Hand-over note, visit to the regional health service's central stores

They want a driverless vehicle with a powered roller deck that moves pallets between roller conveyors, because staff now do this with hand trucks. They buy by open tender, 100 a year for several sites. Any vehicle must work at any site, and their own technicians repair it with hand tools. The battery must come out without a hoist.

- Load: one 1200 x 800 pallet of 1000 kg, runners lengthwise, passed over at either short end. It is up to 900 mm high with its pallet, and the vehicle's status must show above it.
- Stations: roller tops 530 mm above the floor, ±10 mm. The first roller's axis is 90 mm from the docked vehicle. Pallets arrive up to 40 mm off line. A transfer may take 12 s.
- A pallet's nose lands on the empty vehicle with 2800 N under each outer runner. A crooked pallet pushes sideways with 1500 N.
- Travel: at least 0.9 m/s laden, on level floors with 10 mm dips. It must turn within a 2.1 m circle and stop laden within 0.8 m, at a floor friction of 0.3.
- Goods lift: at most 1850 long, 1300 wide, 1900 high and 600 kg empty.
- Supply: 48 V and 2000 W in all, 8 hours on a charge, moving half the time and laden for half of that. The charging shoes are 30 wide and 80 high, 234 apart, centred 230 above the floor, and enter one end.
- Staff give orders and drive it by hand at the vehicle, and must reach a stop from any side. They will lean on it with 300 N at 1.1 m. Two people must be able to push a dead one clear.
- Indoors, 5 to 40 °C, dusty. ISO 3691-4 applies.

We have sheet-metal, welding, machining, coating and electrical shops. Suppliers cover castings, forgings, extrusions, mouldings, printed parts, gears, heat treatment and plating.

The designer's answer:

**What has to be carried**

I allow 515 kg for the vehicle, so 1515 kg or 14.9 kN laden. Three cases govern: a laden stop, a pallet landing on one end of the empty vehicle, and a crooked pallet pushing sideways.

**Turning, grip and dips**

1. *Two drive wheels at mid-length, a twin castor near each corner.* The vehicle turns about its middle. Its farthest point, the end of an end bumper, lies at 828 and 444 mm, which gives a 1.88 m circle. A steered wheel at one end, with a fixed axle 600 mm behind the middle, would sweep √(1428² + 444²) = 1495 mm, or 3.0 m.

2. *Each drive wheel on a sprung arm.* A rigid wheel would hang over a 10 mm dip. The arm swings 3.5° each way at 255 mm, so the wheel moves about 15.5 mm up or down. Two 6 N/mm coils, pressed from 190 to 130 mm, give 360 N each at 432 mm from the pivot. With the weight of arm, motor and wheel, that is about 1450 N on the floor.

3. *Rubber helper springs inside the coils.* Under load the sprung castors sink (2215 − 800) / 400 = 3.5 mm. The 85 N/mm helpers then raise each wheel's load to about 3000 N. Coils alone would leave about 1600 N, and a laden stop at 0.3 friction would take 0.9 m. With helpers the tyres hold 0.3 × 6000 N, less 6 % because braking can unload the arms, or 1700 N. The stop then takes 1515 × 1.05² / (2 × 1700) = 0.49 m.

4. *The wheel has its own bearings.* On the gear motor's 20 mm shaft, 3000 N at 55 mm would give 165 000 / 785 = 210 MPa of reversing bending beside a keyway. Instead, two 6009 bearings run on a hollow C45 spindle and the shaft carries torque only. Rated torque is 64 N m, so two wheels pull 1280 N. Rolling at 2 % needs 300 N. At 100 rpm the 200 mm tyre makes 1.05 m/s.

**Passing the pallet over**

5. *Seven driven rollers, 206.4 mm apart.* The pitch is 13 links of 10B chain, so a loop round two neighbours has 40 pitches and no cranked link. A centred pallet rests on five rollers, 1962 N each. Taken at mid-span, that is 1962 × 906 / 4 over 12 080 mm³, or 37 MPa in a 76 x 3 tube. One 65 N m gear motor drives two middle rollers, and chains pass the drive on. It pulls 1700 N at the roller's surface; 5 % rolling resistance needs 490 N. A motor in every roller would mean seven drives and seven leads through the rails.

6. *Two free entry rollers at each end.* They split the 299 mm gap between the last deck roller and the station's first into two of about 150. They stand under the outer runners, 2 mm below the deck. With 2800 N on an overhung roller, the nearer bearing carries 2800 × 120.5 / 65 = 5.2 kN, 5.6 kN with the pallet 40 mm off line, and 6.1 kN if the pallet also drags sideways with 840 N. In a 70 mm block a 6005 would carry 6.5 kN, all of its static rating. The block is therefore 80 mm long and holds 6205 bearings, rated at 7.8 kN.

7. *Guide bars 844 mm apart, with tips that flare 18°.* At the mouth there is 57 mm beside a centred pallet.

8. *A rising 35 mm pin at each end keeps a sliding pallet on the deck.* In a hard stop at 1.8 m/s² the pallet pushes with 1800 N. The braked rollers must hold that first, because each pin stands 127 mm from a centred pallet; the blow after such a slide is still to be tested. The pin rises 46 mm above the rollers and sinks 9 below. A worm gear motor drives it by pinion and rack, and holds it without power.

**Frame, battery and console**

9. *Welded S235 chassis.* Two 80 x 45 x 6 channels carry the deck rails. Two cross tubes are welded between them, with posts down to the castors. If the drive wheels took nothing, a channel would see about 50 MPa at a screw hole. The bent rails are S355, 5 mm.

10. *The battery slides out on to its open door.* The 48 V, 60 Ah pack weighs 34 kg. The door's heels bear under chassis hooks, and a flat frame inside the door carries the battery to a trolley.

11. *Console on one long side, inside the bumpers' width.* Both ends stay free for pallets. The lowest lamp starts at 1530 mm, and the load's top is at 1430.

12. *Stops and cables.* Scanners sit at two opposite corners, with six bumper strips and four stop buttons. Each button stands on a 5 mm arm that lies on a guide tip, under the tip's two screws; 300 N on the button bends the arm to 76 MPa. A skirt of square tube shields its contacts. Buttons and bumpers cut power through two contactors, and the brakes fall in. Trunk cables cross the drive bay in a tray; wheel motor cables hang in loops that follow the arms. A key switch frees the wheel brakes from a small battery of its own.

**Making 100 a year**

- Chassis, shell, rails, covers and console: laser-cut and bent sheet, sawn sections, welded and powder-coated. This needs no press tools. Most bends have an inner radius of one thickness.
- Spindles, hubs, shafts and pins: turned, mostly C45. Bearing seats are tight where the ring turns against its load, and sliding where it stands still.
- Entry blocks and guide brackets: milled aluminium. Bumper rails: sawn aluminium C section.
- Corner lenses: moulded polycarbonate, 400 a year, since they are domed and carry screw posts.
- Bought: gear motors, castors, tyres, bearings, chains, battery, drives, scanners and controls.

**Assembly and service**

1. Weld the chassis, drill its long beams through one template, weld in their nuts, and coat it.
2. Bolt on the castors. Build each drive arm on the bench with its springs captive, and lift it in from below.
3. Fit the roller motor, controls, trays and scanners.
4. Lower the shell over the chassis. Shims fill its 3 mm play at the bumper screws.
5. Fit battery, doors and top plate, then rails, rollers, chains, stop buttons, load stops and entry rollers.
6. Add the console and mast, and close the covers.

With that side jacked up, a wheel comes out through the side cover once its drive flange and spindle circlip are off, and on the far side the drip tray too; the motor stays in.

**Check against the brief**

The station forks and the second hold called for below are not in the model that follows, nor are the drives' speed and current limits. They, and the buyer's word on speed in long dips and in hand driving, hold up its release.

- Pallet size: met, 844 mm between the guide bars for 800, and 1453 between the raised pins for 1200. Payload: 37 MPa in the roller tubes and about 50 in the channels; the whole load path is to be tested.
- Transfer height: 530 empty and 526.5 laden, so a station at 540 can stand 13.5 mm above the deck. That step, and the estimated 6 mm dip of a landing end, are to be tested.
- Station gap and 40 mm off line: met, about 150 mm between rollers and 57 mm at the mouth.
- Transfer time: met, 1518 mm at 0.2 m/s plus 1.1 s for the pin, about 9 s.
- Landing, 2 x 2800 N: to be tested. A sideways drag of 840 N at the same time adds 0.5 kN to the entry bearing, which then carries 6.1 of its 7.8 kN. The far castors lift an estimated 3.5 mm.
- Sideways push, 1500 N: missed on smooth floors. At the mouth of a tip, each tyre must hold 750 N sideways and 1240 N against turning, so a laden vehicle needs a friction of 0.48, and one with the pallet only half aboard needs more. At 0.3 it skews. A fork at each station must hold the docked end by the sides of its stop housing, clear of the rubber bumper: 797 mm out, it takes 1500 × 692 / 797 = 1300 N and leaves the tyres 200 N. The tyres' share grows to the full 1500 N as the pallet's nose nears mid-length. With half the load aboard a wheel carries about 2000 N, so at 0.3 the two hold only 1200 N. A second hold near mid-length, clear of the bumpers, must be worked out before release, and a pallet half aboard is to be tested with it. The buyer must agree to the forks and to this hold. Strength of tip, rail and housing: to be tested.
- Speed: met, 1.05 m/s empty and 0.9 laden; missed in long dips and in laden hand driving, see stopping.
- Dips: met, as each wheel can drop 15.5 mm, though a laden wheel's load falls to about 1200 N in a 10 mm dip.
- Stopping: 0.49 m on an even floor and about 0.7 m with one wheel in a dip, plus reaction time; to be tested. With both wheels in dips all the way it would take 1.2 m, a miss. Laden speed is therefore limited to 0.9 m/s in the drives, and to 0.7 in the route map where both wheels stay in dips; the last two paths then shrink to 0.51 and 0.53 m. The map does not bind staff who drive by hand, and from 0.9 m/s a stop in a long dip would take 0.9 m, so the drives limit laden hand driving to 0.7 m/s everywhere. Will the buyer accept 0.7 m/s in both cases?
- Turning circle: met, 1.88 m.
- Size: met, 1656 x 1156 x 1691 mm.
- Mass: first estimate 450 kg, summed pieces about 515; to be weighed.
- Power: the wheel and roller motors are rated at 1900 W together, and controls take about 100. At peak torque the wheel motors alone can pass 2000 W, so the drives limit the supply current to 15.6 A for each wheel motor and 8.3 A for the roller motor, 1900 W in all; to be tested.
- Eight hours: 2880 Wh allows 360 W on average, and I expect about 240; to be tested.
- Charging shoes: met, 8 mm clear all round when empty, and 4.5 mm above them when laden.
- Status above the load: met, by 100 mm.
- Orders, hand driving and stops: met, by the console, a hand pendant and a button at each corner. On the top plate the buttons would be only 468 mm above the floor. On their arms they are at 617, and at 613 laden, above the 600 mm that ISO 13850 advises, and the arms' ends are 21 mm clear of a pallet 40 mm off line.
- Leaning: 1.3 kN on each upper M5 console screw if the feet give no help. The rail's web is cut out below these screws to let the feet through, so this is to be tested.
- Pushing a dead vehicle: to be tested, since the reducers are driven backwards.
- Battery without a hoist: met, it slides over its door on to a trolley; 334 N at the door's edge, 166 mm out, bends the two heels to about 80 MPa. Repair with hand tools: met for changing whole wheels, rollers and drives, missed for a new tyre, which needs a press. Spare wheels are therefore supplied with tyres already pressed on.
- Dust and temperature: fans blow filtered air in; to be tested.
- ISO 3691-4: to be assessed.
- Any vehicle at any site: not shown. All are built alike, but the buyer must say whether floor tape, tags, chargers and radio are the same everywhere.
- Open tender: the price is still to be worked out.

design.py (build123d, millimetres) builds the pieces and their assembly, and ends with product, the parts list, where each made piece names the folder of its shop programs. Its other words: bodies: what moves as one, the first standing still; joins: how the copies of a body hold; joints: a tree, each at 0 in the pose drawn; stops: copies that meet at the end of a range; couples: gears, screws, belts and cables; rolls: how it runs on the floor; springs: their two ends; cables: drawn only; order: each copy with the way it comes from, and how far; show: about six seconds of the product at work; along: threaded on before the wire is fixed; carries: the load of its use; yearly: how many are made in a year; spec: the ratings, loads, sizes and flows of such a product; drives: what moves each axis; tools: tool points with their payload. Part 1 of 6:

FILE: design.py
"""Roller-deck automated guided vehicle for one 1200 x 800 pallet of 1000 kg.

x runs along the body, the console stands at -y, the battery door is at -x. The two ends are alike:
one is laid out at +x, and the other is half a turn from it. Both swing arms pivot at -x.
"""

import math

from build123d import *


# Shell
LENGTH, WIDTH, CORNER_R = 1600, 1100, 100
END_X, SIDE_Y = LENGTH / 2, WIDTH / 2
CORNER_X, CORNER_Y = END_X - CORNER_R, SIDE_Y - CORNER_R
SKIN, FRAME_T, SEAM_GAP = 2, 4, 1.5
EDGE_BREAK, HAND_HOLE = 0.2, 50  # cut edges that a hand meets are broken: outlines, and openings from this size up
SHELL_GAP, SHELL_SLOT, SHIM = 3, 6, (24, 22)  # play round the chassis, play along the slots of the shell's screws, and the shims in the gap
BOTTOM_Z, BAND_Z, SLOT_Z, TOP_Z = 25, 63, 125, 435
SEAM_X, SLOT_X = 690, 290
COVER_R, COVER_TOP, COVER_EDGE = 15, 335, 15
COVER_L, COVER_H, COVER_X = 386, 164, 482
COVER_Z = COVER_TOP - COVER_H / 2
WHEEL_COVER_L, WHEEL_COVER_H = 472, COVER_TOP - BAND_Z
WHEEL_COVER_Z = COVER_TOP - WHEEL_COVER_H / 2
FRAME_LAP, FRAME_LEDGE, PEEP_D, PEEP_X, PEEP_Z, RELEASE_DEPTH = 9, 25, 54, 177, 104, 34
VENT_X, VENT_HOLE, VENT_PITCH, VENT_RINGS = 93, 5, 9.4, 5
FAN, FAN_T, FAN_HOLES, FILTER_T = 92, 25, 82.5, 5
SPEAKER_EARS, SWITCH_W, SWITCH_H, SWITCH_EARS = 150, 50, 64, 78
ROUND_D, ROUND_Y, ROUND_Z, ROUND_SCREWS = 106, 347, 247, 88
DOOR_W, DOOR_SILL, DOOR_HEAD, DOOR_LIP, DOOR_GAP, SILL_GAP = 500, 169, 352, 34, 2, 3.5
HINGE_IN, HINGE_LUG_T, HINGE_Y, CATCH_T = 14, 10, DOOR_W / 2 + 1, 6
HINGE_X, HINGE_Z = END_X - HINGE_IN, DOOR_SILL + HINGE_IN + 1
HEEL, DOOR_STOP_T, DOOR_STOP_XS = 48, 10, (703, 731, 762)  # the open door's heels bear under two hooks
RUNNER_W, DOOR_FRAME_T, DOOR_BARS = 36, 6, ((208, 234), (288, 310))
LOCK_Z, LATCH_Z, LATCH_AXIS_Z, CAM_TIP_Z, LATCH_SCREWS = 324, 296, 308, 359, (98, 60)
PULL_Z, PULL_CUT, LATCH_CUT = 261, (100, 46), (84, 52)
CHARGE_Y, CHARGE_Z, CHARGE_SLOT, SLOT_CHEEK, DOOR_NOTCH = 117, 230, (46, 96), 18, (42, 3)
LAMP_Z, LAMP_H, LAMP_ANGLE, LAMP_ARC, LENS_L, LENS_PROUD = 343, 38, 45, 62, 130, 4
LENS_WALL, LENS_FLANGE, LENS_REACH, LENS_ROOT = 2.5, 25, 44.5, 65
LAMP_BOARD, LAMP_SCREWS, LAMP_BOARD_R, LAMP_PLUG = (100, 26), 88, 72, 24
SCANNER_WINDOW, SCANNER_WINDOW_Z = (36, 70), 170
LUG, LUG_L, LUG_T, LUG_HOLE = 25, 40, 5, 14
SIDE_LUG_XS, END_LUG_YS = (-620, -140, 140, 620), (-380, 380)
BUMPER_Z, BUMPER_H, BUMPER_OUT, BUMPER_RAIL = 43, 24, 28, 9
SIDE_BUMPER, END_BUMPER = 690, 888
SIDE_BUMPER_X = SIDE_BUMPER / 2 + 1
SIDE_BUMPER_SCREWS, END_BUMPER_SCREWS = (-285, -95, 95, 285), (-400, -200, 0, 200, 400)
SIDE_BUMPER_LEAD, END_BUMPER_LEAD, BUMPER_LEAD_D = 0, 260, 7

# Chassis
PLATE_T, PAN_T, PAN_SKIRT = 2, 4, 33
PAN_Z, SKIRT_X, SKIRT_Y = BAND_Z - PAN_T, END_X - SKIN - SHELL_GAP, SIDE_Y - SKIN - SHELL_GAP
FRAME_Z = TOP_Z - PLATE_T
BULKHEAD_T, BULKHEAD_Y = 4, 541
BAY_X = SLOT_X - BULKHEAD_T
WALL_T, WALL_X, WALL_Y, WALL_CUT = 3, 735, 490, 145
BEAM_H, BEAM_W, BEAM_T, BEAM_L = 80, 45, 6, 1380
NEAR_BEAM_Y, FAR_BEAM_Y, BEAM_GAUGE = 450, 475, 29
BEAM_Z = FRAME_Z - BEAM_H
CROSS, POST, TUBE_WALL, TUBE_VENT, VENT_AT = 60, 50, 3, 6, 50
END_BEAM_T, END_BEAM_L, END_BEAM_X, END_BEAM_NOSE = 10, 650, 774, (782, 230)
END_BEAM_Z, OUTRIGGER_T, OUTRIGGER_Y = FRAME_Z - END_BEAM_T, 6, 314
WELD_PLAY = 7  # the top plate's holes over welded-in pieces are so much wider than what passes through them
LIFT_BLOCK, LIFT_BLOCK_H, LIFT_THREAD = 30, 40, (22, 28)  # four M12 eye bolts take the place of the plugs to lift the vehicle
LIFT_REACH = 100  # each block runs along its bulkhead from the thread to the long beam, and is welded to both
HATCH, HATCH_LID, HATCH_SCREWS = (116, 560), (126, 604), (80, 584)
CASTOR_X, CASTOR_Y, CASTOR_H, CASTOR_TRAIL, CASTOR_D, CASTOR_W, CASTOR_TRACK, CASTOR_CROWN = 637, 300, 165, 35, 100, 34, 46, 3
CASTOR_HOLES, CASTOR_TOP_T, CASTOR_PLATE_T, CASTOR_ROOM = (90, 110), 6, 10, 190  # the floor pan leaves the swivelling wheels the welded frame's play
CASTOR_PIVOT, CASTOR_PIN, CASTOR_ROCK = (60, -105), (30, -72), 3  # the rocker gives 5 at the wheels, from 800 N on and at 400 N/mm
CASTOR_SPRING_X, CASTOR_SPRING_D, CASTOR_HEAD_Z, CASTOR_SEAT_Z = -18, 48, -26, -55
TRAY_Z, TRAY_T, TRAY_Y, TRAY_END = CASTOR_H + CASTOR_PLATE_T, 4, 238, 765
TRAY_TOP = TRAY_Z + TRAY_T
TRAY_SCREW_XS, TRAY_SCREW_Y = (SLOT_X + LUG_HOLE, 505, 680), 215
TRUNK_W, TRUNK_Z = 200, 195
SCANNER_D, SCANNER_ZS, SENSOR_H = 78, (80, 127, 207), 20
SCANNER_R, SCANNER_BACK, SCANNER_SCREW_Z, SCANNER_FOOT, SCANNER_SCREWS = 56, 20, 198, -65, 36
TAPE_SENSOR_X, TAPE_SENSOR_SCREWS, READER_SCREWS = 690, 170, 104

# Drive units
WHEEL_D, WHEEL_W, WHEEL_Y, HUB_D = 200, 60, 420, 150
WHEEL_WELL_Y = (295, 524)  # the wheel slides off its spindle inside the well, and is lifted out through its cover
AXLE_Z = WHEEL_D / 2
PIVOT_X, PIVOT_Z, SPRING_X, SWING = -255, 49, 177, 3.5  # a tyre force changes the wheel's load by 49 / 255 of itself, alike on both sides
SPRING_LEVER = SPRING_X - PIVOT_X
ARM_Y, ARM_T, ARM_EYE = 365, 15, 24
BOSS_Y, BOSS_L, BOSS_D, BUSH_D, PIN_D, BUSH_FLANGE = 330, 120, 34, 24, 18, 3
CHEEK_T, CHEEK_BACK, CHEEK_HEEL, KEEPER_T, KEEPER_SCREWS, KEEPER_UP = 8, -28, -100, 4, 32, 44
CHEEK_YS = (BOSS_Y - BUSH_FLANGE - 0.5 - CHEEK_T, BOSS_Y + BOSS_L + BUSH_FLANGE + 0.5)
PIVOT_MID, PIVOT_FOOT_T, PIVOT_PAD_T, PIVOT_SCREW_HOLE = BOSS_Y + BOSS_L / 2, 10, 10, 12  # the holes leave room to set the wheel's toe
PIVOT_SCREWS = [(x, y) for x in (-86, -50) for y in (-45, 45)]
PIN_L, PIN_GROOVE_D, PIN_GROOVE_Z, PIN_GROOVE_W, PIVOT_FIT = 162, 13, 6, 4.6, PIN_D - 0.04
KEEPER_Y = CHEEK_YS[0] - KEEPER_T
PILOT_D, REDUCER_PCD, SHAFT_D, KEY_W, KEYWAY_R = 60, 70, 20, 6, 12.8
SPINDLE_FLANGE, SPINDLE_BORE, SPINDLE_SEAT_Z = 8, 36, 24
WHEEL_BEARING, SEAT_GRIP = (45, 75, 16), 0.02  # N7 seats for the outer rings that turn
SPINDLE_FIT = WHEEL_BEARING[0] - 0.02  # g6: the inner rings stand still, and slide on
HUB_SEAT_Z, HUB_PCD, HUB_HOLE_PCD, HUB_HOLE_D, HUB_THREAD = 14, 94, 118, 22, (18, 22)
HUB_RIM, HUB_SHOULDER_D, HUB_SHOULDER = HUB_D + 0.09, 158, 3  # the rim is knurled, which raises it by 0.3; it is drawn plain
FLANGE_D, FLANGE_T, FLANGE_BORE, STUB_D, STUB_L, KEYED_L = 112, 10, 27, 34, 61, 35
SPRING_YS, SPRING_D, SPRING_WIRE, SPRING_COILS, SPRING_FITTED, SPRING_FREE = (340, 405), 56, 5.5, 12, 130, 190  # 6 N/mm and 360 N each: 1450 N on a wheel of the empty vehicle
SPRING_MID, SPRING_PITCH = sum(SPRING_YS) / 2, SPRING_YS[1] - SPRING_YS[0]
PAD_Z, PAD_T, SEAT_T, SEAT_SPIGOT, SEAT_HOLE, SEAT_BORE = 102, 10, 4, 8, 32, 25
CUP_T, CUP_PINS, CUP_PIN_D = 6, 50, 5
SPRING_Z = PAD_Z + PAD_T + SEAT_T
SPRING_BRACKET_Z, SPRING_BRACKET_T, ROD_L, ROD_TOP, ROD_NUT = 275, 8, 280, 320, 10.8  # the cup starts on its rod with the spring free, and is screwed down
HELPER_D, HELPER_L, HELPER_FOOT, HELPER_GAP = 36, 105, (40, 3), 1  # 85 N/mm each: under 1000 kg the body sinks 3.5 on its castors, and a wheel carries 3000 N
CUP_SPIGOT = SPRING_FITTED - SEAT_SPIGOT - HELPER_GAP - HELPER_L
DROOP_D, DROOP_L, DROOP_WASHER = 44, 10, (44, 13.5, 4)
BRIDGE_X, BRIDGE_T, BRIDGE_H, BRIDGE_LEG = 204, 6, 60, 100
WHEEL_RATIO, DECK_RATIO = 30, 60
DRIVE_MOTOR = dict(reducer=120, frame=80, motor=120, shaft=55, pilot=PILOT_D)
DECK_MOTOR = dict(reducer=135, frame=60, motor=105, shaft=55, pilot=44)
REDUCER_D, ROTOR_SHAFT, BRAKE_L, ENCODER_L, MOTOR_PLUG = 88, 14, 42, 26, 16

# Roller deck; ISO 606 10B-1 chain
CHAIN_PITCH, CHAIN_ROLLER, CHAIN_INNER, CHAIN_OUTER, CHAIN_PLATE = 15.875, 10.16, 9.65, 17, 14.7
CHAIN_PIN_D, CHAIN_PIN_L = 5.08, 19.6
TEETH, TOOTH_W, TOOTH_TIP_D, TOOTH_SEAT_R, TOOTH_FLANK, NECK_D = 14, 8.8, 78, 5.2, 25, 54
PITCH_R = CHAIN_PITCH / 2 / math.sin(math.pi / TEETH)
ROLLERS, ROLLER_LINKS, MOTOR_LINKS, ROLLER_D, ROLLER_WALL, ROLLER_Z = 7, 13, 15, 76, 3, 492
ROLLER_PITCH = ROLLER_LINKS * CHAIN_PITCH
ROLLER_XS = [(k - ROLLERS // 2) * ROLLER_PITCH for k in range(ROLLERS)]
ROLLER_BEARING, AXLE_END, AXLE_SEAT, AXLE_THREAD = (20, 47, 14), 4, 22, (20, 25)
RAIL_L, RAIL_T, RAIL_Z, NEAR_RAIL_Y, FAR_RAIL_Y, RAIL_LIP_Y = 1320, 5, 546, 460, 481, 430
AXLE_L = NEAR_RAIL_Y + FAR_RAIL_Y - 2 * RAIL_T
ROLLER_SHIM, WAVE_WASHER, WAVE_HIGH = (28, 20, 1), (27, 20.5, 0.3), 2  # takes up 1 either way in the length of the tube
WAVE_TURNS, WAVES, WAVE_DEPTH = 3, 3.5, 0.18  # its turns lie crest to crest
NEAR_CLIP_Y, FAR_HUB_Y = NEAR_RAIL_Y - RAIL_T - AXLE_END, FAR_RAIL_Y - RAIL_T - AXLE_END
NEAR_HUB_Y = NEAR_CLIP_Y - ROLLER_SHIM[2] - WAVE_HIGH
COLLAR, SPROCKET_COLLAR_Z, END_COLLAR_Z, HUB_SPIGOT, HUB_BORE = 3, 52, 23, 15, 40
TUBE_L = NEAR_HUB_Y + FAR_HUB_Y - SPROCKET_COLLAR_Z - 2 * COLLAR
ROW_YS = (439, 462)
RAIL_SCREW_XS, FAR_RAIL_SLOT = (-645, -385, -125, 125, 385, 645), 3  # the axles set the far rail, and its slots follow
CASE_L, CASE_Y, CASE_BACK_Y, CASE_BOTTOM, ARCH_R, WING_ARCH_R = 1370, 424, 512, 455, 41, 43
FAR_RAIL_L = CASE_L - 10  # the rail closes the back of the case
CASE_SCREWS = [(side * k * ROLLER_PITCH, 512) for side in (-1, 1) for k in (0.5, 2.5)]
GUARD_GAP, GUARD_Z, GUARD_FOOT = 0.5, 490, 24
GUARD_Y = CASE_Y - GUARD_GAP
GUARD_SCREWS = [(x, GUARD_Y - 15) for x, _ in CASE_SCREWS]
DECK_MOTOR_X, DECK_MOTOR_Y, HANGER_T, MOTOR_SPROCKET_Y, MOTOR_SPROCKET_L = -ROLLER_PITCH / 2, 413, 8, 471, 43
MOTOR_PLATE, MOTOR_PLATE_T, MOTOR_DROP, CHAIN_TAKE_UP = (180, 96), 10, 20, 8
MOTOR_PLATE_SCREWS = [(x, z) for x in (-75, 75) for z in (-28, 16)]
DRIP_L, DRIP_W, DRIP_LOW, DRIP_BACK, DRIP_LIP = 310, 78, -57, 21, 11
DRIP_SCREWS = [(x, -42) for x in (-55, 55)]
CHAIN_LEAN = math.degrees(math.asin(ROLLER_LINKS / 2 / MOTOR_LINKS))
HATCH_X = ROLLER_PITCH / 2
DECK_MOTOR_Z = ROLLER_Z - MOTOR_LINKS * CHAIN_PITCH * math.cos(math.radians(CHAIN_LEAN))
GUIDE_Y, GUIDE_UP, GUIDE_D, GUIDE_L, GUIDE_XS, GUIDE_THREAD = 432, 22, 20, 1070, (-505, 0, 505), (12, 15)
BRACKET_L, BRACKET_IN, BRACKET_OUT, BRACKET_H, BRACKET_SCREWS, BRACKET_SCREW_OUT = 40, 8, 46, 38, 22, 7
BRACKET_SINKS = ((10, 33), (11, 9.5))
TIP_X, TIP_L, TIP_W, TIP_H, TIP_STRAIGHT, TIP_FLARE = 536, 156, 50, 25, 48, 18
TIP_SCREWS, TIP_SCREW_OUT, TIP_FOOT_L, TIP_FOOT_T = (20, 120), 29, 136, 8
FLARE_X, FLARE_Y = TIP_X + TIP_STRAIGHT, GUIDE_Y - GUIDE_D / 2
NEAR_SETBACK, FAR_SETBACK = 2.5, 7  # how far the feet and the rails' lips keep behind the flare of the tips
EYE_X, EYE_Y, EYE_SCREWS, EYE_EAR = 2.5 * ROLLER_PITCH, 120, 44, 6

# Entry rollers and load stops
ENTRY_X, ENTRY_D, ENTRY_L, ENTRY_WEB = 768, 85, 80, 26
ENTRY_DROP = 2  # under the deck's top, so that a pallet which lies on the deck does not ride on them
ENTRY_Z = ROLLER_Z + (ROLLER_D - ENTRY_D) / 2 - ENTRY_DROP
BLOCK_Y, BLOCK_L, BLOCK_OUT, BLOCK_IN, BLOCK_TOP, BLOCK_CHAMFER, BLOCK_SCREW_X, BLOCK_SCREWS = 233, 80, 32, 46, 520, 9, 734, 32
BLOCK_BOSS_D, BLOCK_BOSS = 62, 6
BLOCK_SINK, DOWEL_X, DOWELS, DOWEL_D, DOWEL_L, DOWEL_BORE = (14.5, 16), 762, 48, 6, 24, 15
ENTRY_BEARING, ENTRY_COLLAR, ENTRY_TAIL, BLOCK_LEAD_IN = (25, 52, 15), 8, 12, 0.6
BLOCK_BORE = ENTRY_BEARING[1] + 0.01  # H7: the outer rings stand still, and slide in
ENTRY_JOURNAL, ENTRY_SEAT, ENTRY_COLLAR_D = ENTRY_BEARING[0] + 0.01, ENTRY_BEARING[0] + 0.04, 30
STOP_X, STOP_D, STOP_L, STOP_TOP, STOP_RANGE = 744, 35, 158, 546, (-25, 30)
STOP_BEVEL, STOP_BEVEL_L = 15, 24  # on the side that faces the station
HOUSING_BACK, HOUSING_FRONT, HOUSING_Y, HOUSING_Z, HOUSING_T, HOUSING_FOOT, HOUSING_CORNER_R = 674, 797, 180, 492, 5, 35, 1
HOUSING_SCREWS = [(x, side * (HOUSING_Y + 20)) for side in (-1, 1) for x in (711, 761)]
STOP_GUIDE_D, STOP_GUIDE_L, STOP_FLANGE_D, STOP_FLANGE_T, STOP_PCD, STOP_BUSH = 50, 74, 84, 4, 68, (35, 39, 15)
MODULE, PINION_TEETH, PINION_W, PINION_HUB, PINION_Z = 1.5, 24, 12, 14, 459
RACK_R, PINION_R = STOP_D / 2 - MODULE, MODULE * PINION_TEETH / 2
PINION_Y, MESH_Z = RACK_R + PINION_R, PINION_Z - (STOP_TOP - STOP_L)
RACK_GAPS, BACKLASH, PINION_HUB_D, PINION_SCREW_Z = range(-8, 8), 0.3, 22, 6
WORM_SHAFT, WORM_SHAFT_L, WORM_KEY, WORM_KEYWAY_R = 10, 31, 3, 6.4  # DIN 6885, 3 x 3 on a 10 shaft
STOP_WINDOW, STOP_WINDOW_Y, STOP_FLAT_Y, STOP_HOLE = 40, 13, 24.6, STOP_GUIDE_D + 0.5
STOP_PIN_D, STOP_GROOVE_W, STOP_GROOVE_FLOOR = STOP_D - 0.1, 5.2, 14
WORM_X, WORM_BRACKET_T, WORM_SCREWS = 719, 4, [(a, b) for a in (-13, 35) for b in (-15, 15)]
WORM_BRACKET_SCREWS = [(705, 50), (705, 90)]
DOCK_X, DOCK_Y, DOCK_Z, DOCK_SCREWS, STOP_LEAD_X, STOP_LEAD_Y, SENSOR_OFF, SENSOR_L = 775, 100, 455, 28, 736, 155, 9, 27
DECK_LEAD_D, HOLDER_LEAD_D = 25, 14  # holes for grommets

# Console
CONSOLE_Y, CONSOLE_DEPTH, CONSOLE_TOP, CONSOLE_HEAD, CONSOLE_LEAN, CONSOLE_R = 547, 72, 1085, 186, 10, 18
CONSOLE_MID = CONSOLE_Y - CONSOLE_DEPTH / 2
LEG_W, ARCH_Z, FOOT_T, FOOT_SCREW_X, FOOT_LEAD = 45, 692, 5, 190, (272, 526)
LEG_Z = TOP_Z + FOOT_T
FACE_TOP, FACE_BOTTOM, FACE_IN, FACE_EDGE = 1045, 738, 38, 11
SCREEN, SCREEN_CUT, SCREEN_GLASS, SCREEN_SCREWS, SCREEN_Z = (244, 190), (206, 152), (186, 137), (226, 172), 912
BUTTON_XS, BUTTON_Z = (-132, -44, 44, 132), 779
BAND_HOLES = [(1055, 8), (1011, 12)]
CONSOLE_LUG_ZS, CONSOLE_LUG_OUT = (462, 520), 15
MAST_D, MAST_WALL, MAST_TOP, MAST_FLANGE_D, MAST_FLANGE_T, MAST_PCD, MAST_LEAD_D = 32, 2, 1400, 66, 6, 50, 20
MAST_PAD_L, MAST_PAD_T = 100, 8
LIGHT_D, LIGHT_BASE, TIER_H, TIER_RING, LIGHT_CAP = 56, 130, 45, 10, 6
HOLDER, HOLDER_H, HOLDER_Y, HOLDER_BASE, HOLDER_SCREWS = (120, 40), 59, 524, 3, 94
SCREEN_BEZEL, SCREEN_DEPTH, BUTTON_DEPTH, ESTOP_RISE, ESTOP_DEPTH = 7, 38, 34, 33, 47
PENDANT_H, PENDANT_T, PENDANT_GRIP, PENDANT_HEAD, PENDANT_WAIST = 174, 34, 70, 90, 107
ESTOP_X, ESTOP_Y, AERIAL_XS, AERIAL_Y = 739, 489, (-516, -446), 504
BUTTON_ARM_T, BUTTON_SKIRT = 5, 45
ESTOP_Z = RAIL_Z + TIP_FOOT_T + TIP_H + BUTTON_ARM_T  # the stop buttons stand on arms that lie on the guide tips

# Electrics. A unit is (length, width, height, sockets); its two ears lie across its width.
EAR, SOCKET_H, BOARD_T = 12, 8, 1.6
UNITS = {
    "Fuse holder": (40, 80, 35, 4),
    "Contactor": (55, 56, 70, 3),
    "Precharge relay": (40, 50, 35, 3),
    "Distribution block": (50, 120, 45, 8),
    "Converter": (100, 150, 45, 7),
    "Stop converter": (50, 60, 30, 3),
    "Release battery": (50, 90, 50, 4),
    "Safety controller": (100, 160, 90, 15),
    "Computer": (110, 160, 60, 9),
    "Radio": (70, 110, 35, 3),
    "Gyro": (40, 40, 22, 1),
    "Servo drive": (110, 130, 45, 8),
    "Brake resistor": (60, 130, 30, 1),
    "Junction box": (40, 140, 25, 7),
}
TRAY_UNITS = {
    "Fuse holder": [(335, -130)],
    "Contactor": [(405, -150), (405, -60), (715, 0)],
    "Precharge relay": [(335, -25)],
    "Distribution block": [(405, 90)],
    "Converter": [(505, -105)],
    "Stop converter": [(335, 65)],
    "Release battery": [(700, -130)],
    "Safety controller": [(505, 110)],
    "Computer": [(625, 100)],
    "Radio": [(625, -115)],
    "Gyro": [(335, 150)],
}
DRIVE_Y, DRIVE_Z = 190, 270
IO_BOARD, IO_HOLES, IO_Y, IO_Z, IO_STAND = (150, 90), (140, 80), 350, 218, 10
HOOD_L, HOOD_REACH, HOOD_UP, HOOD_SLOPE = 160, 29, 56, 15
IO_PORTS, IO_PORT_PITCH, IO_ROW, IO_MIDDLE, IO_STOP_PORT = 7, 18, 36, 40, (-29, 11)
BATTERY, BATTERY_X, BATTERY_SKID, BATTERY_SKID_Y, BATTERY_SKID_W = (360, 400, 148), 480, 15, 170, 30
BATTERY_GUIDE_T, BATTERY_PLAY, BATTERY_LEAD_IN, BATTERY_FUSE_L = 8, 2, (55, 25), 20
BATTERY_SCREW_X = BATTERY_X + BATTERY[0] / 2 + 15
CONTACT_X, CONTACT_SCREWS = 748, 56
STRAP_X = -120

# ISO fasteners: pitch and clearance hole; heads as (diameter, height, key)
PITCH = {3: 0.5, 4: 0.7, 5: 0.8, 6: 1, 8: 1.25, 10: 1.5, 12: 1.75}
CLEAR = {3: 3.4, 4: 4.5, 5: 5.5, 6: 6.6, 8: 9, 10: 11, 12: 13.5}
CAP_HEAD = {3: (5.5, 3, 2.5), 4: (7, 4, 3), 5: (8.5, 5, 4), 6: (10, 6, 5), 8: (13, 8, 6), 10: (16, 10, 8)}
BUTTON_HEAD = {3: (5.7, 1.65, 2), 4: (7.6, 2.2, 2.5), 5: (9.5, 2.75, 3), 6: (10.5, 3.3, 4), 8: (14, 4.4, 5), 10: (17.5, 5.5, 6)}
COUNTERSUNK_HEAD = {4: (8.96, 2.48, 2.5), 6: (13.44, 3.72, 4)}

CLINCH = {4: (5.4, 7.9, 2), 6: (8.7, 11, 4)}  # hole, diameter and height of a clinch nut
WELD_NUT_HOLE, WASHER_T = 10.5, 1.6  # DIN 929 M8, ISO 7089 M8

UP = (Align.CENTER, Align.CENTER, Align.MIN)
DOWN = (Align.CENTER, Align.CENTER, Align.MAX)
HALF_TURN, FLIP = Rot(0, 0, 180), Rot(180, 0, 0)


def sin(degrees):
    return math.sin(math.radians(degrees))


def cos(degrees):
    return math.cos(math.radians(degrees))


def tan(degrees):
    return math.tan(math.radians(degrees))


def grid(a, b):
    """Four points, a by b about the origin."""
    return [(i * a / 2, j * b / 2) for i in (-1, 1) for j in (-1, 1)]


def pair(apart):
    """Two points on x about the origin."""
    return [(-apart / 2, 0), (apart / 2, 0)]


def ring(diameter, count, start=0):
    """Points on a bolt circle."""
    return [(diameter / 2 * cos(start + 360 * k / count), diameter / 2 * sin(start + 360 * k / count)) for k in range(count)]


def outline(*points):
    """A sketch through these corners, in either sense."""
    area = sum(a[0] * b[1] - b[0] * a[1] for a, b in zip(points, points[1:] + points[:1]))
    with BuildSketch(mode=Mode.PRIVATE) as sketch:
        Polygon(*(points if area > 0 else points[::-1]), align=None)
    return sketch.sketch


def span(x0, x1, y0, y1, radius=0):
    """A rectangle from edge to edge."""
    with BuildSketch(mode=Mode.PRIVATE) as sketch:
        with Locations(((x0 + x1) / 2, (y0 + y1) / 2)):
            if radius:
                RectangleRounded(abs(x1 - x0), abs(y1 - y0), radius)
            else:
                Rectangle(abs(x1 - x0), abs(y1 - y0))
    return sketch.sketch


def dots(diameter, points):
    """Circles of one size."""
    with BuildSketch(mode=Mode.PRIVATE) as sketch:
        with Locations(*points):
            Circle(diameter / 2)
    return sketch.sketch


def slots(width, travel, points, rotation=0):
    """Slots of one size."""
    with BuildSketch(mode=Mode.PRIVATE) as sketch:
        with Locations(*points):
            SlotCenterToCenter(travel, width, rotation=rotation)
    return sketch.sketch


def hexagon(across):
    """A hexagon of this size across its flats."""
    with BuildSketch(mode=Mode.PRIVATE) as sketch:
        RegularPolygon(across / 2, 6, major_radius=False)
    return sketch.sketch


def strip(points, thickness, radius):
    """The section of a bent sheet: one face runs through the points, the metal lies to their left, and each bend has this inner radius."""
    path = [Vector(p) for p in points]
    ways = [(b - a).normalized() for a, b in zip(path, path[1:])]
    normals = [Vector(-w.Y, w.X) for w in ways]
    other = [p + (a + b) * (thickness / (1 + a.dot(b))) for p, a, b in zip(path, normals[:1] + normals, normals + normals[-1:])]
    with BuildSketch(mode=Mode.PRIVATE) as sketch:
        add(outline(*[(p.X, p.Y) for p in path + other[::-1]]))
        for k, (a, b) in enumerate(zip(ways, ways[1:]), 1):
            inner, outer = (other[k], path[k]) if a.cross(b).Z > 0 else (path[k], other[k])
            fillet(sketch.vertices().sort_by_distance(outer)[0], radius + thickness)
            fillet(sketch.vertices().sort_by_distance(inner)[0], radius)
    return sketch.sketch


def turned(*points):
    """Half the section of a round piece, from (diameter, z) corners."""
    return Plane.XZ * outline(*[(d / 2, z) for d, z in points])


def tubular(outside, inside, length, edge, start=0):
    """Half the section of a sleeve with all four edges chamfered."""
    end = start + length
    return turned((inside + 2 * edge, start), (outside - 2 * edge, start), (outside, start + edge), (outside, end - edge),
                  (outside - 2 * edge, end), (inside + 2 * edge, end), (inside, end - edge), (inside, start + edge))


def blind(diameter, depth, drilled):
    """A tapped blind hole down from z = 0: thread, tap drill and point."""
    core = diameter - PITCH[diameter]
    core = math.ceil(core * 10 - 1e-6) / 10
    with BuildPart(mode=Mode.PRIVATE) as hole:
        revolve(turned((0, 0), (diameter, 0), (diameter, -depth), (core, -depth), (core, -drilled), (0, -drilled - core / 2 / tan(59))), Axis.Z)
    return hole.part


def on(point, normal, across=None):
    """A place whose z is this normal."""
    return Location(Plane(origin=point, x_dir=across, z_dir=normal) if across else Plane(origin=point, z_dir=normal))


def side(y, x=0, z=0):
    """A place on the console side: x stays x, y is up and z points outward."""
    return on((x, -y, z), (0, -1, 0), (1, 0, 0))


def end(x, y=0, z=0):
    """A place on the +x end: x is the vehicle's y, y is up and z points outward."""
    return on((x, y, z), (1, 0, 0), (0, 1, 0))


def corner(angle, z=0, hand=1):
    """A place on the axis of a corner at the +x end, with x pointing outward at this angle."""
    return Pos(CORNER_X, hand * CORNER_Y, z) * Rot(0, 0, hand * angle)


def console_half(z):
    """Half the console's width at this height."""
    return CONSOLE_HEAD + (CONSOLE_TOP - z) * tan(CONSOLE_LEAN)


def flare(x):
    """How far from the middle of the deck the face of a guide tip is."""
    return FLARE_Y + (x - FLARE_X) * tan(TIP_FLARE)


def funnel(setback):
    """What lies inside the flare of the tips at +y, moved outward by this much."""
    far = TIP_X + TIP_L
    with BuildSketch(mode=Mode.PRIVATE) as sketch:
        for way in (-1, 1):
            add(outline((way * FLARE_X, FLARE_Y + setback), (way * far, flare(far) + setback), (way * far, FLARE_Y), (way * FLARE_X, FLARE_Y)))
    return sketch.sketch


def ears(name):
    """The two fixing holes of an electrical unit."""
    return [(0, way * (UNITS[name][1] + EAR) / 2) for way in (-1, 1)]


def sockets(name):
    """Where the plugs go on an electrical unit."""
    _, width, _, count = UNITS[name]
    return [(0, (k - (count - 1) / 2) * width / count) for k in range(count)]


def io_port(row, k):
    """A socket of the input and output board: row is 1 or -1."""
    return ((k - IO_PORTS // 2) * IO_PORT_PITCH, row * IO_ROW)


IO_FIXINGS = grid(*IO_HOLES) + [(0, y) for y, _ in pair(IO_MIDDLE)]
COVER_SCREWS = grid(COVER_L - 2 * COVER_EDGE, COVER_H - 2 * COVER_EDGE)
WHEEL_COVER_SCREWS = grid(WHEEL_COVER_L - 2 * COVER_EDGE, WHEEL_COVER_H - 2 * COVER_EDGE)
FAN_STUDS = [(x + a, b) for x in (-VENT_X, VENT_X) for a, b in grid(FAN_HOLES, FAN_HOLES)]
SPEAKER_SCREWS = [(VENT_X + x, 0) for x, _ in pair(SPEAKER_EARS)]
SWITCH_SCREWS = [(-VENT_X, y) for y, _ in pair(SWITCH_EARS)]
FACE_SCREWS = [(way * (console_half(z) - FACE_IN - FACE_EDGE), z) for z in (FACE_TOP - FACE_EDGE, FACE_BOTTOM + FACE_EDGE) for way in (-1, 1)]
CONSOLE_LUG_SCREWS = [(console_half(z) + CONSOLE_LUG_OUT, z) for z in CONSOLE_LUG_ZS]
SHELL_LUGS = [(x, way * (SIDE_Y - SKIN - LUG_HOLE)) for way in (-1, 1) for x in SIDE_LUG_XS] + [(way * (END_X - SKIN - LUG_HOLE), y) for way in (-1, 1) for y in END_LUG_YS]
BRACKET_FEET = [(x + a, GUIDE_Y + BRACKET_SCREW_OUT) for x in GUIDE_XS for a, _ in pair(BRACKET_SCREWS)]
TIP_FEET = [(way * (TIP_X + x), GUIDE_Y + TIP_SCREW_OUT) for way in (-1, 1) for x in TIP_SCREWS]
RAIL_FEET = [(x, y) for y in (-NEAR_BEAM_Y - BEAM_GAUGE, FAR_BEAM_Y + BEAM_GAUGE) for x in RAIL_SCREW_XS]
CONSOLE_FEET = [(x, -NEAR_BEAM_Y - BEAM_GAUGE) for x, _ in pair(2 * FOOT_SCREW_X)]
HOLDER_FEET = [(x, -HOLDER_Y) for x, _ in pair(HOLDER_SCREWS)]
BATTERY_FEET = [(BATTERY_SCREW_X, y) for y, _ in pair(2 * BATTERY_SKID_Y)]
BLOCK_FEET = [(BLOCK_SCREW_X, way * (BLOCK_Y + BLOCK_L / 2 + a)) for way in (-1, 1) for a, _ in pair(BLOCK_SCREWS)]
BLOCK_DOWELS = [(DOWEL_X, way * (BLOCK_Y + BLOCK_L / 2 + a)) for way in (-1, 1) for a, _ in pair(DOWELS)]
LIFT_POINTS = [(way * (SLOT_X + LIFT_BLOCK / 2), y) for way in (1, -1) for y in (LIFT_REACH - NEAR_BEAM_Y, FAR_BEAM_Y - LIFT_REACH)]
HATCH_NUTS = [(x + a, b) for x in (-HATCH_X, HATCH_X) for a, b in grid(*HATCH_SCREWS)]
SCANNER_FEET = [tuple((corner(45) * Pos(SCANNER_FOOT, a)).position)[:2] for a, _ in pair(SCANNER_SCREWS)]
SIDE_BAND_SCREWS = [way * SIDE_BUMPER_X + x for way in (-1, 1) for x in SIDE_BUMPER_SCREWS]
SIDE_BAND_LEADS = [way * SIDE_BUMPER_X + SIDE_BUMPER_LEAD for way in (-1, 1)]
PIVOT_FEET = [(PIVOT_X + x, way * PIVOT_MID + y) for way in (-1, 1) for x, y in PIVOT_SCREWS]
PAN_LEADS = [(SIDE_BUMPER_X, -150), (TAPE_SENSOR_X, 130), (SIDE_BUMPER_X, 150)]  # where the bumpers' leads go down through the floor


def plate(shape, thickness, *cuts):
    """A flat piece: this outline less these cut-outs."""
    with BuildPart(mode=Mode.PRIVATE) as piece:
        with BuildSketch():
            add(shape)
            for cut in cuts:
                add(cut, mode=Mode.SUBTRACT)
        extrude(amount=thickness)
    return piece.part


def brushed(sheet, thickness, edge, smallest=HAND_HOLE):
    """A sheet with its outline and openings broken on both sides; an edge of 0 leaves it as the laser cuts it."""
    # the brushes also dress the rims of the smaller holes, which are drawn square
    with BuildPart(mode=Mode.PRIVATE) as piece:
        add(sheet)
        if edge:
            cut, sides = piece.faces().group_by(lambda face: 2 * face.area > thickness * sum(e.length for e in face.edges()))
            small = {e for face in sides for hole in face.inner_wires() if round(hole.length / math.pi, 1) < smallest for e in hole.edges()}
            rims = set(sides.edges()) - small
            chamfer([e for e in cut.edges() if e in rims], edge)
    return piece.part


def box_section(width, height, wall):
    """A cold-formed hollow section."""
    with BuildSketch(mode=Mode.PRIVATE) as sketch:
        RectangleRounded(width, height, 1.5 * wall)
        RectangleRounded(width - 2 * wall, height - 2 * wall, 0.5 * wall, mode=Mode.SUBTRACT)
    return sketch.sketch


def channel_section():
    """The channel of the beams: its back lies on the x axis, its flanges rise."""
    # the rolled section has small radii at its roots and toes
    with BuildSketch(mode=Mode.PRIVATE) as sketch:
        add(span(-BEAM_H / 2, BEAM_H / 2, 0, BEAM_W))
        add(span(BEAM_T - BEAM_H / 2, BEAM_H / 2 - BEAM_T, BEAM_T, BEAM_W), mode=Mode.SUBTRACT)
    return sketch.sketch


# ---------------------------------------------------------------- chassis


def make_floor_pan(edge=EDGE_BREAK):
    x, y, low = SKIRT_X, SKIRT_Y, BAND_Z - PAN_SKIRT
    long, short, relief = SEAM_X, END_BUMPER / 2, 3 * PAN_T
    with BuildPart() as pan:
        with BuildSketch(Plane.XY.offset(PAN_Z)):
            RectangleRounded(2 * x - 1, 2 * y - 1, CORNER_R - SKIN - SHELL_GAP - 0.5)
            for way in (-1, 1):
                add(span(-long - 4, long + 4, way * (y - relief), way * y), mode=Mode.SUBTRACT)
                add(span(way * (x - relief), way * x, -short - 4, short + 4), mode=Mode.SUBTRACT)
        extrude(amount=PAN_T)
        extrude(Plane.YZ * strip([(y, low), (y, BAND_Z), (-y, BAND_Z), (-y, low)], PAN_T, PAN_T), long, both=True)
        extrude(Plane.XZ * strip([(x, low), (x, BAND_Z), (-x, BAND_Z), (-x, low)], PAN_T, PAN_T), short, both=True)
        with BuildSketch(Plane.XY.offset(PAN_Z)):
            add(dots(CASTOR_ROOM, grid(2 * CASTOR_X, 2 * CASTOR_Y)))
            add(dots(PIVOT_SCREW_HOLE, PIVOT_FEET))
            add(dots(4, pair(READER_SCREWS) + grid(2 * TAPE_SENSOR_X, TAPE_SENSOR_SCREWS) + [(STRAP_X, 0)]))
            add(dots(20, [(0, 0), *pair(2 * TAPE_SENSOR_X)]))
            for way in (-1, 1):
                add(span(-BAY_X, 225, *[way * a for a in WHEEL_WELL_Y], 8))  # the drive unit goes up through here
                add(span(-62, 62, 47 * way, WHEEL_Y * way, 15))
                add(dots(BUMPER_LEAD_D, [(way * a, way * b) for a, b in PAN_LEADS]))
        extrude(amount=PAN_T, mode=Mode.SUBTRACT)
        for turn in (Rot(), HALF_TURN):  # bumper screws and leads
            with BuildSketch(turn * side(y, z=BUMPER_Z)):
                add(dots(4, [(a, 0) for a in SIDE_BAND_SCREWS]))
                add(dots(BUMPER_LEAD_D, [(a, 0) for a in SIDE_BAND_LEADS]))
            extrude(amount=-PAN_T, mode=Mode.SUBTRACT)
            with BuildSketch(turn * end(x, z=BUMPER_Z)):
                add(dots(4, [(a, 0) for a in END_BUMPER_SCREWS]))
                add(dots(BUMPER_LEAD_D, [(END_BUMPER_LEAD, 0)]))
            extrude(amount=-PAN_T, mode=Mode.SUBTRACT)
    return brushed(pan.part, PAN_T, edge)


def make_slot_wall():
    half = [(SLOT_X, -WALL_Y), (WALL_X - WALL_CUT, -WALL_Y), (WALL_X, WALL_CUT - WALL_Y)]
    with BuildPart() as wall:
        extrude(strip(half + [(x, -y) for x, y in half[::-1]], WALL_T, WALL_T), CASTOR_H - BAND_Z)
    return wall.part


def make_bulkhead(edge=EDGE_BREAK):
    with BuildPart() as bulkhead:
        with BuildSketch():
            add(span(-BULKHEAD_Y, BULKHEAD_Y, BAND_Z, BEAM_Z))
            add(span(-NEAR_BEAM_Y, NEAR_BEAM_Y, BAND_Z, FRAME_Z))
            add(span(-TRUNK_W / 2 - 8, TRUNK_W / 2 + 8, TRUNK_Z, 400, 6), mode=Mode.SUBTRACT)
            add(span(-250, 250, 85, 130, 15), mode=Mode.SUBTRACT)
            for way in (-1, 1):
                add(span(140 * way, 330 * way, 365, 410, 15), mode=Mode.SUBTRACT)
                add(span(270 * way, 340 * way, 285, 340, 15), mode=Mode.SUBTRACT)
                add(dots(4, [(way * DRIVE_Y, DRIVE_Z + b) for _, b in ears("Servo drive")]), mode=Mode.SUBTRACT)
            add(dots(4, [(b - IO_Y, IO_Z) for _, b in ears("Junction box")]), mode=Mode.SUBTRACT)
            add(dots(3, [(IO_Y + a, IO_Z + b) for a, b in IO_FIXINGS]), mode=Mode.SUBTRACT)
        extrude(amount=BULKHEAD_T)
    return brushed(bulkhead.part, BULKHEAD_T, edge)


def make_castor_plate():
    x, y = WALL_X - WALL_T / 2, WALL_Y - WALL_T / 2
    with BuildPart() as pad:
        with BuildSketch():
            add(outline((480, 200), (x, 200), (x, y - WALL_CUT + 1), (x - WALL_CUT + 1, y), (480, y)))
            add(dots(10, [(CASTOR_X + a, CASTOR_Y + b) for a, b in grid(*CASTOR_HOLES)]), mode=Mode.SUBTRACT)
            add(dots(10.5, [(CASTOR_X, CASTOR_Y)]), mode=Mode.SUBTRACT)  # vents the post
            add(dots(5, [(a, TRAY_SCREW_Y) for a in TRAY_SCREW_XS[1:]]), mode=Mode.SUBTRACT)
            add(dots(6, SCANNER_FEET), mode=Mode.SUBTRACT)
        extrude(amount=CASTOR_PLATE_T)
    return pad.part


def make_post():
    with BuildPart() as post:
        extrude(box_section(POST, POST, TUBE_WALL), FRAME_Z - CROSS - TRAY_Z)
    return post.part


def make_cross_tube():
    with BuildPart() as tube:
        extrude(box_section(CROSS, CROSS, TUBE_WALL), NEAR_BEAM_Y + FAR_BEAM_Y)
        with Locations(on((CROSS / 2, 0, VENT_AT), (1, 0, 0))):
            Cylinder(TUBE_VENT / 2, TUBE_WALL, align=DOWN, mode=Mode.SUBTRACT)
    return tube.part


def make_outrigger():
    """A web that stands on the castor plate, under the entry block."""
    post, tube, low = CASTOR_X + POST / 2, CASTOR_X + CROSS / 2, FRAME_Z - CROSS
    shape = outline((post, TRAY_Z), (WALL_X - 5, TRAY_Z), (END_BEAM_X, low), (END_BEAM_X, END_BEAM_Z), (tube, END_BEAM_Z), (tube, low), (post, low))
    return plate(shape, OUTRIGGER_T)


def make_long_beam():
    with BuildPart() as beam:
        extrude(channel_section(), BEAM_L / 2, both=True)
        with Locations(*[on((BEAM_H / 2, BEAM_GAUGE, z), (1, 0, 0)) for z in (*RAIL_SCREW_XS, -FOOT_SCREW_X, FOOT_SCREW_X)]):
            Cylinder(WELD_NUT_HOLE / 2, BEAM_T, align=DOWN, mode=Mode.SUBTRACT)
    return beam.part


def make_end_beam():
    root, (nose, half) = CASTOR_X + CROSS / 2, END_BEAM_NOSE
    with BuildPart() as beam:
        with BuildSketch():
            add(span(root, END_BEAM_X, -END_BEAM_L / 2, END_BEAM_L / 2))
            add(span(root, nose, -half, half))  # the hinge lugs of the shell pass beside it
            add(dots(STOP_HOLE, [(STOP_X, 0)]), mode=Mode.SUBTRACT)
            add(dots(DECK_LEAD_D, [(STOP_LEAD_X, STOP_LEAD_Y)]), mode=Mode.SUBTRACT)
            add(dots(8, HOUSING_SCREWS + BLOCK_FEET), mode=Mode.SUBTRACT)
            add(dots(DOWEL_D, BLOCK_DOWELS), mode=Mode.SUBTRACT)
        extrude(amount=END_BEAM_T)
    return beam.part


def make_lifting_block():
    with BuildPart() as block:
        extrude(span(-LIFT_BLOCK / 2, LIFT_BLOCK / 2, -LIFT_BLOCK / 2, LIFT_REACH), -LIFT_BLOCK_H)
        add(blind(12, *LIFT_THREAD), mode=Mode.SUBTRACT)
    return block.part


def make_door_stop():
    (back, post, nose), under = DOOR_STOP_XS, HINGE_Z + DOOR_LIP - HINGE_IN
    return plate(outline((back, TRAY_Z), (post, TRAY_Z), (post, under), (nose, under), (nose, under + 12), (post - 10, under + 26), (back, under + 26)), DOOR_STOP_T)


def make_lug():
    with BuildPart() as lug:
        extrude(outline((0, 0), (LUG, 0), (LUG, LUG_T), (LUG_T, LUG_T), (LUG_T, LUG), (0, LUG)), LUG_L / 2, both=True)
        with Locations(on((LUG_HOLE, 0, 0), (0, -1, 0))):
            Cylinder(2.5, LUG_T, align=DOWN, mode=Mode.SUBTRACT)
    return lug.part


def make_cable_tray():
    with BuildPart() as tray:
        extrude(Plane.YZ * strip([(-TRUNK_W / 2, 30), (-TRUNK_W / 2, 0), (TRUNK_W / 2, 0), (TRUNK_W / 2, 30)], SKIN, SKIN), SLOT_X + 4, both=True)
        with BuildSketch():
            with GridLocations(110, 0, 5, 1):
                SlotOverall(150, 30, rotation=90)  # for cable ties
        extrude(amount=SKIN, mode=Mode.SUBTRACT)
    return tray.part


def make_board_hood():
    """A roof over an input and output board."""
    with BuildPart() as hood:
        extrude(Plane.YZ * strip([(HOOD_UP - HOOD_REACH * tan(HOOD_SLOPE), HOOD_REACH), (HOOD_UP, 0), (HOOD_UP + 10, 0)], SKIN, SKIN), HOOD_L / 2, both=True)
    return hood.part


def make_pivot_cheek():
    """Two cheeks and their foot are the pivot bracket; the heel lies under the foot."""
    top, low, under = KEEPER_UP + 14, BOTTOM_Z + 1 - PIVOT_Z, PAN_Z - PIVOT_FOOT_T - PIVOT_Z
    with BuildPart() as cheek:
        with BuildSketch() as shape:
            add(outline((CHEEK_BACK, top), (CHEEK_BACK, under), (CHEEK_HEEL, under), (CHEEK_HEEL, under - 8), (CHEEK_BACK, low), (26, low), (26, top)))
            fillet(shape.vertices().group_by(Axis.X)[-1].sort_by(Axis.Y)[0], 15)
            fillet(shape.vertices().group_by(Axis.Y)[-1], 8)
            Circle(PIN_D / 2, mode=Mode.SUBTRACT)
            add(dots(6, [(a, KEEPER_UP) for a, _ in pair(KEEPER_SCREWS)]), mode=Mode.SUBTRACT)
        extrude(amount=CHEEK_T)
    return cheek.part


def make_pivot_foot():
    half = CHEEK_YS[1] + CHEEK_T + 6 - PIVOT_MID
    return plate(span(CHEEK_HEEL - 6, CHEEK_BACK, -half, half, 4), PIVOT_FOOT_T, dots(PIVOT_SCREW_HOLE, PIVOT_SCREWS))


def make_pivot_pad():
    """Lies on the floor pan against the bulkhead, and takes the pivot bracket's screws."""
    return plate(span(CHEEK_HEEL - 6, -SLOT_X - PIVOT_X, -65, 65, 4), PIVOT_PAD_T, dots(10, PIVOT_SCREWS))


def make_spring_bracket():
    with BuildPart() as bracket:
        with BuildSketch() as shape:
            add(span(-27, BAY_X - SPRING_X, -SPRING_PITCH / 2 - 25, SPRING_PITCH / 2 + 25))
            fillet(shape.vertices().group_by(Axis.X)[0], 15)
            add(dots(CLEAR[12], [(0, y) for y, _ in pair(SPRING_PITCH)]), mode=Mode.SUBTRACT)
        extrude(amount=SPRING_BRACKET_T)
    return bracket.part

def make_spring_bridge():
    """Hangs between the long beams, and its two legs stand on the spring brackets."""
    low, foot = FRAME_Z - BRIDGE_H, SPRING_BRACKET_Z + SPRING_BRACKET_T
    with BuildPart() as bridge:
        with BuildSketch() as shape:
            add(span(-NEAR_BEAM_Y, FAR_BEAM_Y, low, FRAME_Z))
            for y, _ in pair(2 * SPRING_MID):
                add(span(y - BRIDGE_LEG / 2, y + BRIDGE_LEG / 2, foot, low))
            fillet([v for v in shape.vertices().group_by(Axis.Y)[1] if abs(v.X) < NEAR_BEAM_Y - 1], 20)
        extrude(amount=BRIDGE_T)
    return bridge.part


def make_motor_hanger():
    top, window = BEAM_Z - DECK_MOTOR_Z, REDUCER_D / 2 + 2
    with BuildPart() as hanger:
        extrude(Plane.YZ * strip([(FAR_BEAM_Y + BEAM_W - DECK_MOTOR_Y, top), (0, top), (0, -85)], HANGER_T, 2 * HANGER_T), 147, both=True)
        with BuildSketch(Plane.XZ):
            for way in (-1, 1):
                add(outline((20 * way, -85), (147 * way, -85), (147 * way, -10)))  # room for the far tyre
            add(dots(2 * window, [(0, -MOTOR_DROP)]))  # the motor drops out of its chains, and leaves through the far wheel cover
            add(span(-window, window, -MOTOR_DROP, top - 20))
            add(dots(8, MOTOR_PLATE_SCREWS))
        extrude(amount=-HANGER_T, mode=Mode.SUBTRACT)
        with Locations((0, 0, top - 32)):
            Box(184, 300, 40, align=UP, mode=Mode.SUBTRACT)  # the chains pass between the two tabs
    return hanger.part


def make_motor_plate():
    with BuildPart() as mount:
        with BuildSketch():
            RectangleRounded(*MOTOR_PLATE, 8)
            Circle(DECK_MOTOR["pilot"] / 2 + 0.2, mode=Mode.SUBTRACT)
            add(dots(4, DRIP_SCREWS), mode=Mode.SUBTRACT)
            with Locations(*MOTOR_PLATE_SCREWS):
                SlotCenterToCenter(CHAIN_TAKE_UP, 10, rotation=90, mode=Mode.SUBTRACT)  # the slots take up the chains' slack
        extrude(amount=MOTOR_PLATE_T)
        with Locations(*[Pos(x, y) * FLIP for x, y in ring(REDUCER_PCD, 4, 45)]):  # the heads lie flush, beside the inner chain
            CounterSinkHole(CLEAR[6] / 2, COUNTERSUNK_HEAD[6][0] / 2, MOTOR_PLATE_T, 90)
    return mount.part


def make_drip_tray():
    """Keeps the oil of the motor chains off the far tyre, and its grit out of them."""
    x, bend = DRIP_L / 2, 2 * SKIN + 2
    with BuildPart() as tray:
        extrude(Plane.YZ * strip([(0, DRIP_LOW + DRIP_BACK), (0, DRIP_LOW), (DRIP_W, DRIP_LOW), (DRIP_W, DRIP_LOW + DRIP_LIP)], SKIN, SKIN), x - bend, both=True)
        extrude(Plane.XZ.offset(-bend) * strip([(-x, DRIP_LOW + DRIP_LIP), (-x, DRIP_LOW), (x, DRIP_LOW), (x, DRIP_LOW + DRIP_LIP)], SKIN, SKIN), 2 * bend - DRIP_W)
        extrude(Plane.XZ * dots(CLEAR[4], DRIP_SCREWS), -SKIN, mode=Mode.SUBTRACT)
    return tray.part


def make_top_plate(edge=EDGE_BREAK):
    with BuildPart() as top:
        with BuildSketch():
            RectangleRounded(2 * SKIRT_X, 2 * SKIRT_Y, CORNER_R - SKIN - SHELL_GAP)
            add(slots(CLEAR[5], SHELL_SLOT, SHELL_LUGS[:2 * len(SIDE_LUG_XS)]), mode=Mode.SUBTRACT)
            add(slots(CLEAR[5], SHELL_SLOT, SHELL_LUGS[2 * len(SIDE_LUG_XS):], 90), mode=Mode.SUBTRACT)
            add(dots(12 + WELD_PLAY, LIFT_POINTS), mode=Mode.SUBTRACT)
            with Locations(*pair(2 * HATCH_X)):  # the servo drives are reached between the rollers
                RectangleRounded(*HATCH, 10, mode=Mode.SUBTRACT)
            add(dots(CLEAR[8], RAIL_FEET + CONSOLE_FEET), mode=Mode.SUBTRACT)
            add(dots(HOLDER_LEAD_D, grid(2 * ESTOP_X, 2 * ESTOP_Y)), mode=Mode.SUBTRACT)  # the stop buttons' leads
            add(dots(CLEAR[6], [(x, -AERIAL_Y) for x in AERIAL_XS]), mode=Mode.SUBTRACT)
            add(dots(CLINCH[4][0], HOLDER_FEET + GUARD_SCREWS + HATCH_NUTS), mode=Mode.SUBTRACT)
            add(dots(HOLDER_LEAD_D, [(0, -HOLDER_Y)]), mode=Mode.SUBTRACT)
            add(dots(DECK_LEAD_D, [(FOOT_LEAD[0], -FOOT_LEAD[1])]), mode=Mode.SUBTRACT)
            add(span(DECK_MOTOR_X - 152, DECK_MOTOR_X + 152, ROW_YS[0] - 14, ROW_YS[1] + 14, 8), mode=Mode.SUBTRACT)
            for way in (-1, 1):
                add(dots(STOP_GUIDE_D + WELD_PLAY, [(way * STOP_X, 0)]), mode=Mode.SUBTRACT)
                add(dots(8 + WELD_PLAY, [(way * x, y) for x, y in HOUSING_SCREWS + BLOCK_FEET]), mode=Mode.SUBTRACT)
                add(dots(DOWEL_D + WELD_PLAY, [(way * x, y) for x, y in BLOCK_DOWELS]), mode=Mode.SUBTRACT)
                add(dots(DECK_LEAD_D + WELD_PLAY, [(way * STOP_LEAD_X, way * STOP_LEAD_Y)]), mode=Mode.SUBTRACT)
                add(dots(CLEAR[3], [(way * EYE_X, way * EYE_Y + a) for a, _ in pair(EYE_SCREWS)]), mode=Mode.SUBTRACT)
                add(dots(12, [(way * EYE_X, way * EYE_Y)]), mode=Mode.SUBTRACT)
        extrude(amount=PLATE_T)
    return brushed(top.part, PLATE_T, edge)


def make_hatch_lid(edge=EDGE_BREAK):
    w, h = HATCH_LID
    return brushed(plate(span(-w / 2, w / 2, -h / 2, h / 2, 10), PLATE_T, dots(CLEAR[4], grid(*HATCH_SCREWS))), PLATE_T, edge)


def equipment_tray(*cuts):
    with BuildPart(mode=Mode.PRIVATE) as tray:
        extrude(Plane.YZ.offset(SLOT_X + 4) * strip([(-TRAY_Y, 25), (-TRAY_Y, 0), (TRAY_Y, 0), (TRAY_Y, 25)], TRAY_T, TRAY_T), TRAY_END - SLOT_X - 4)
        with BuildSketch():
            add(dots(CLEAR[5], [(x, way * TRAY_SCREW_Y) for x in TRAY_SCREW_XS for way in (-1, 1)]))
            for cut in cuts:
                add(cut)
        extrude(amount=TRAY_T, mode=Mode.SUBTRACT)
    return tray.part


def make_battery_tray():
    return equipment_tray(dots(CLINCH[6][0], BATTERY_FEET), span(350, 640, -125, 125, 25))


def make_battery_guide():
    """Runs beside a skid of the battery, with a lead-in at the door and a stop at the far end."""
    inner, outer, (run, flare_out) = BATTERY_SKID_Y + BATTERY_SKID_W / 2 + BATTERY_PLAY, TRAY_SCREW_Y + 14, BATTERY_LEAD_IN
    back, stop, reach = SLOT_X + 1, BATTERY_X - BATTERY[0] / 2, BATTERY_SKID_Y - BATTERY_SKID_W / 2
    shape = outline((back, reach), (stop, reach), (stop, inner), (TRAY_END - run, inner), (TRAY_END, inner + flare_out), (TRAY_END, outer), (back, outer))
    return plate(shape, BATTERY_GUIDE_T, dots(CLEAR[5], [(x, TRAY_SCREW_Y) for x in TRAY_SCREW_XS]))
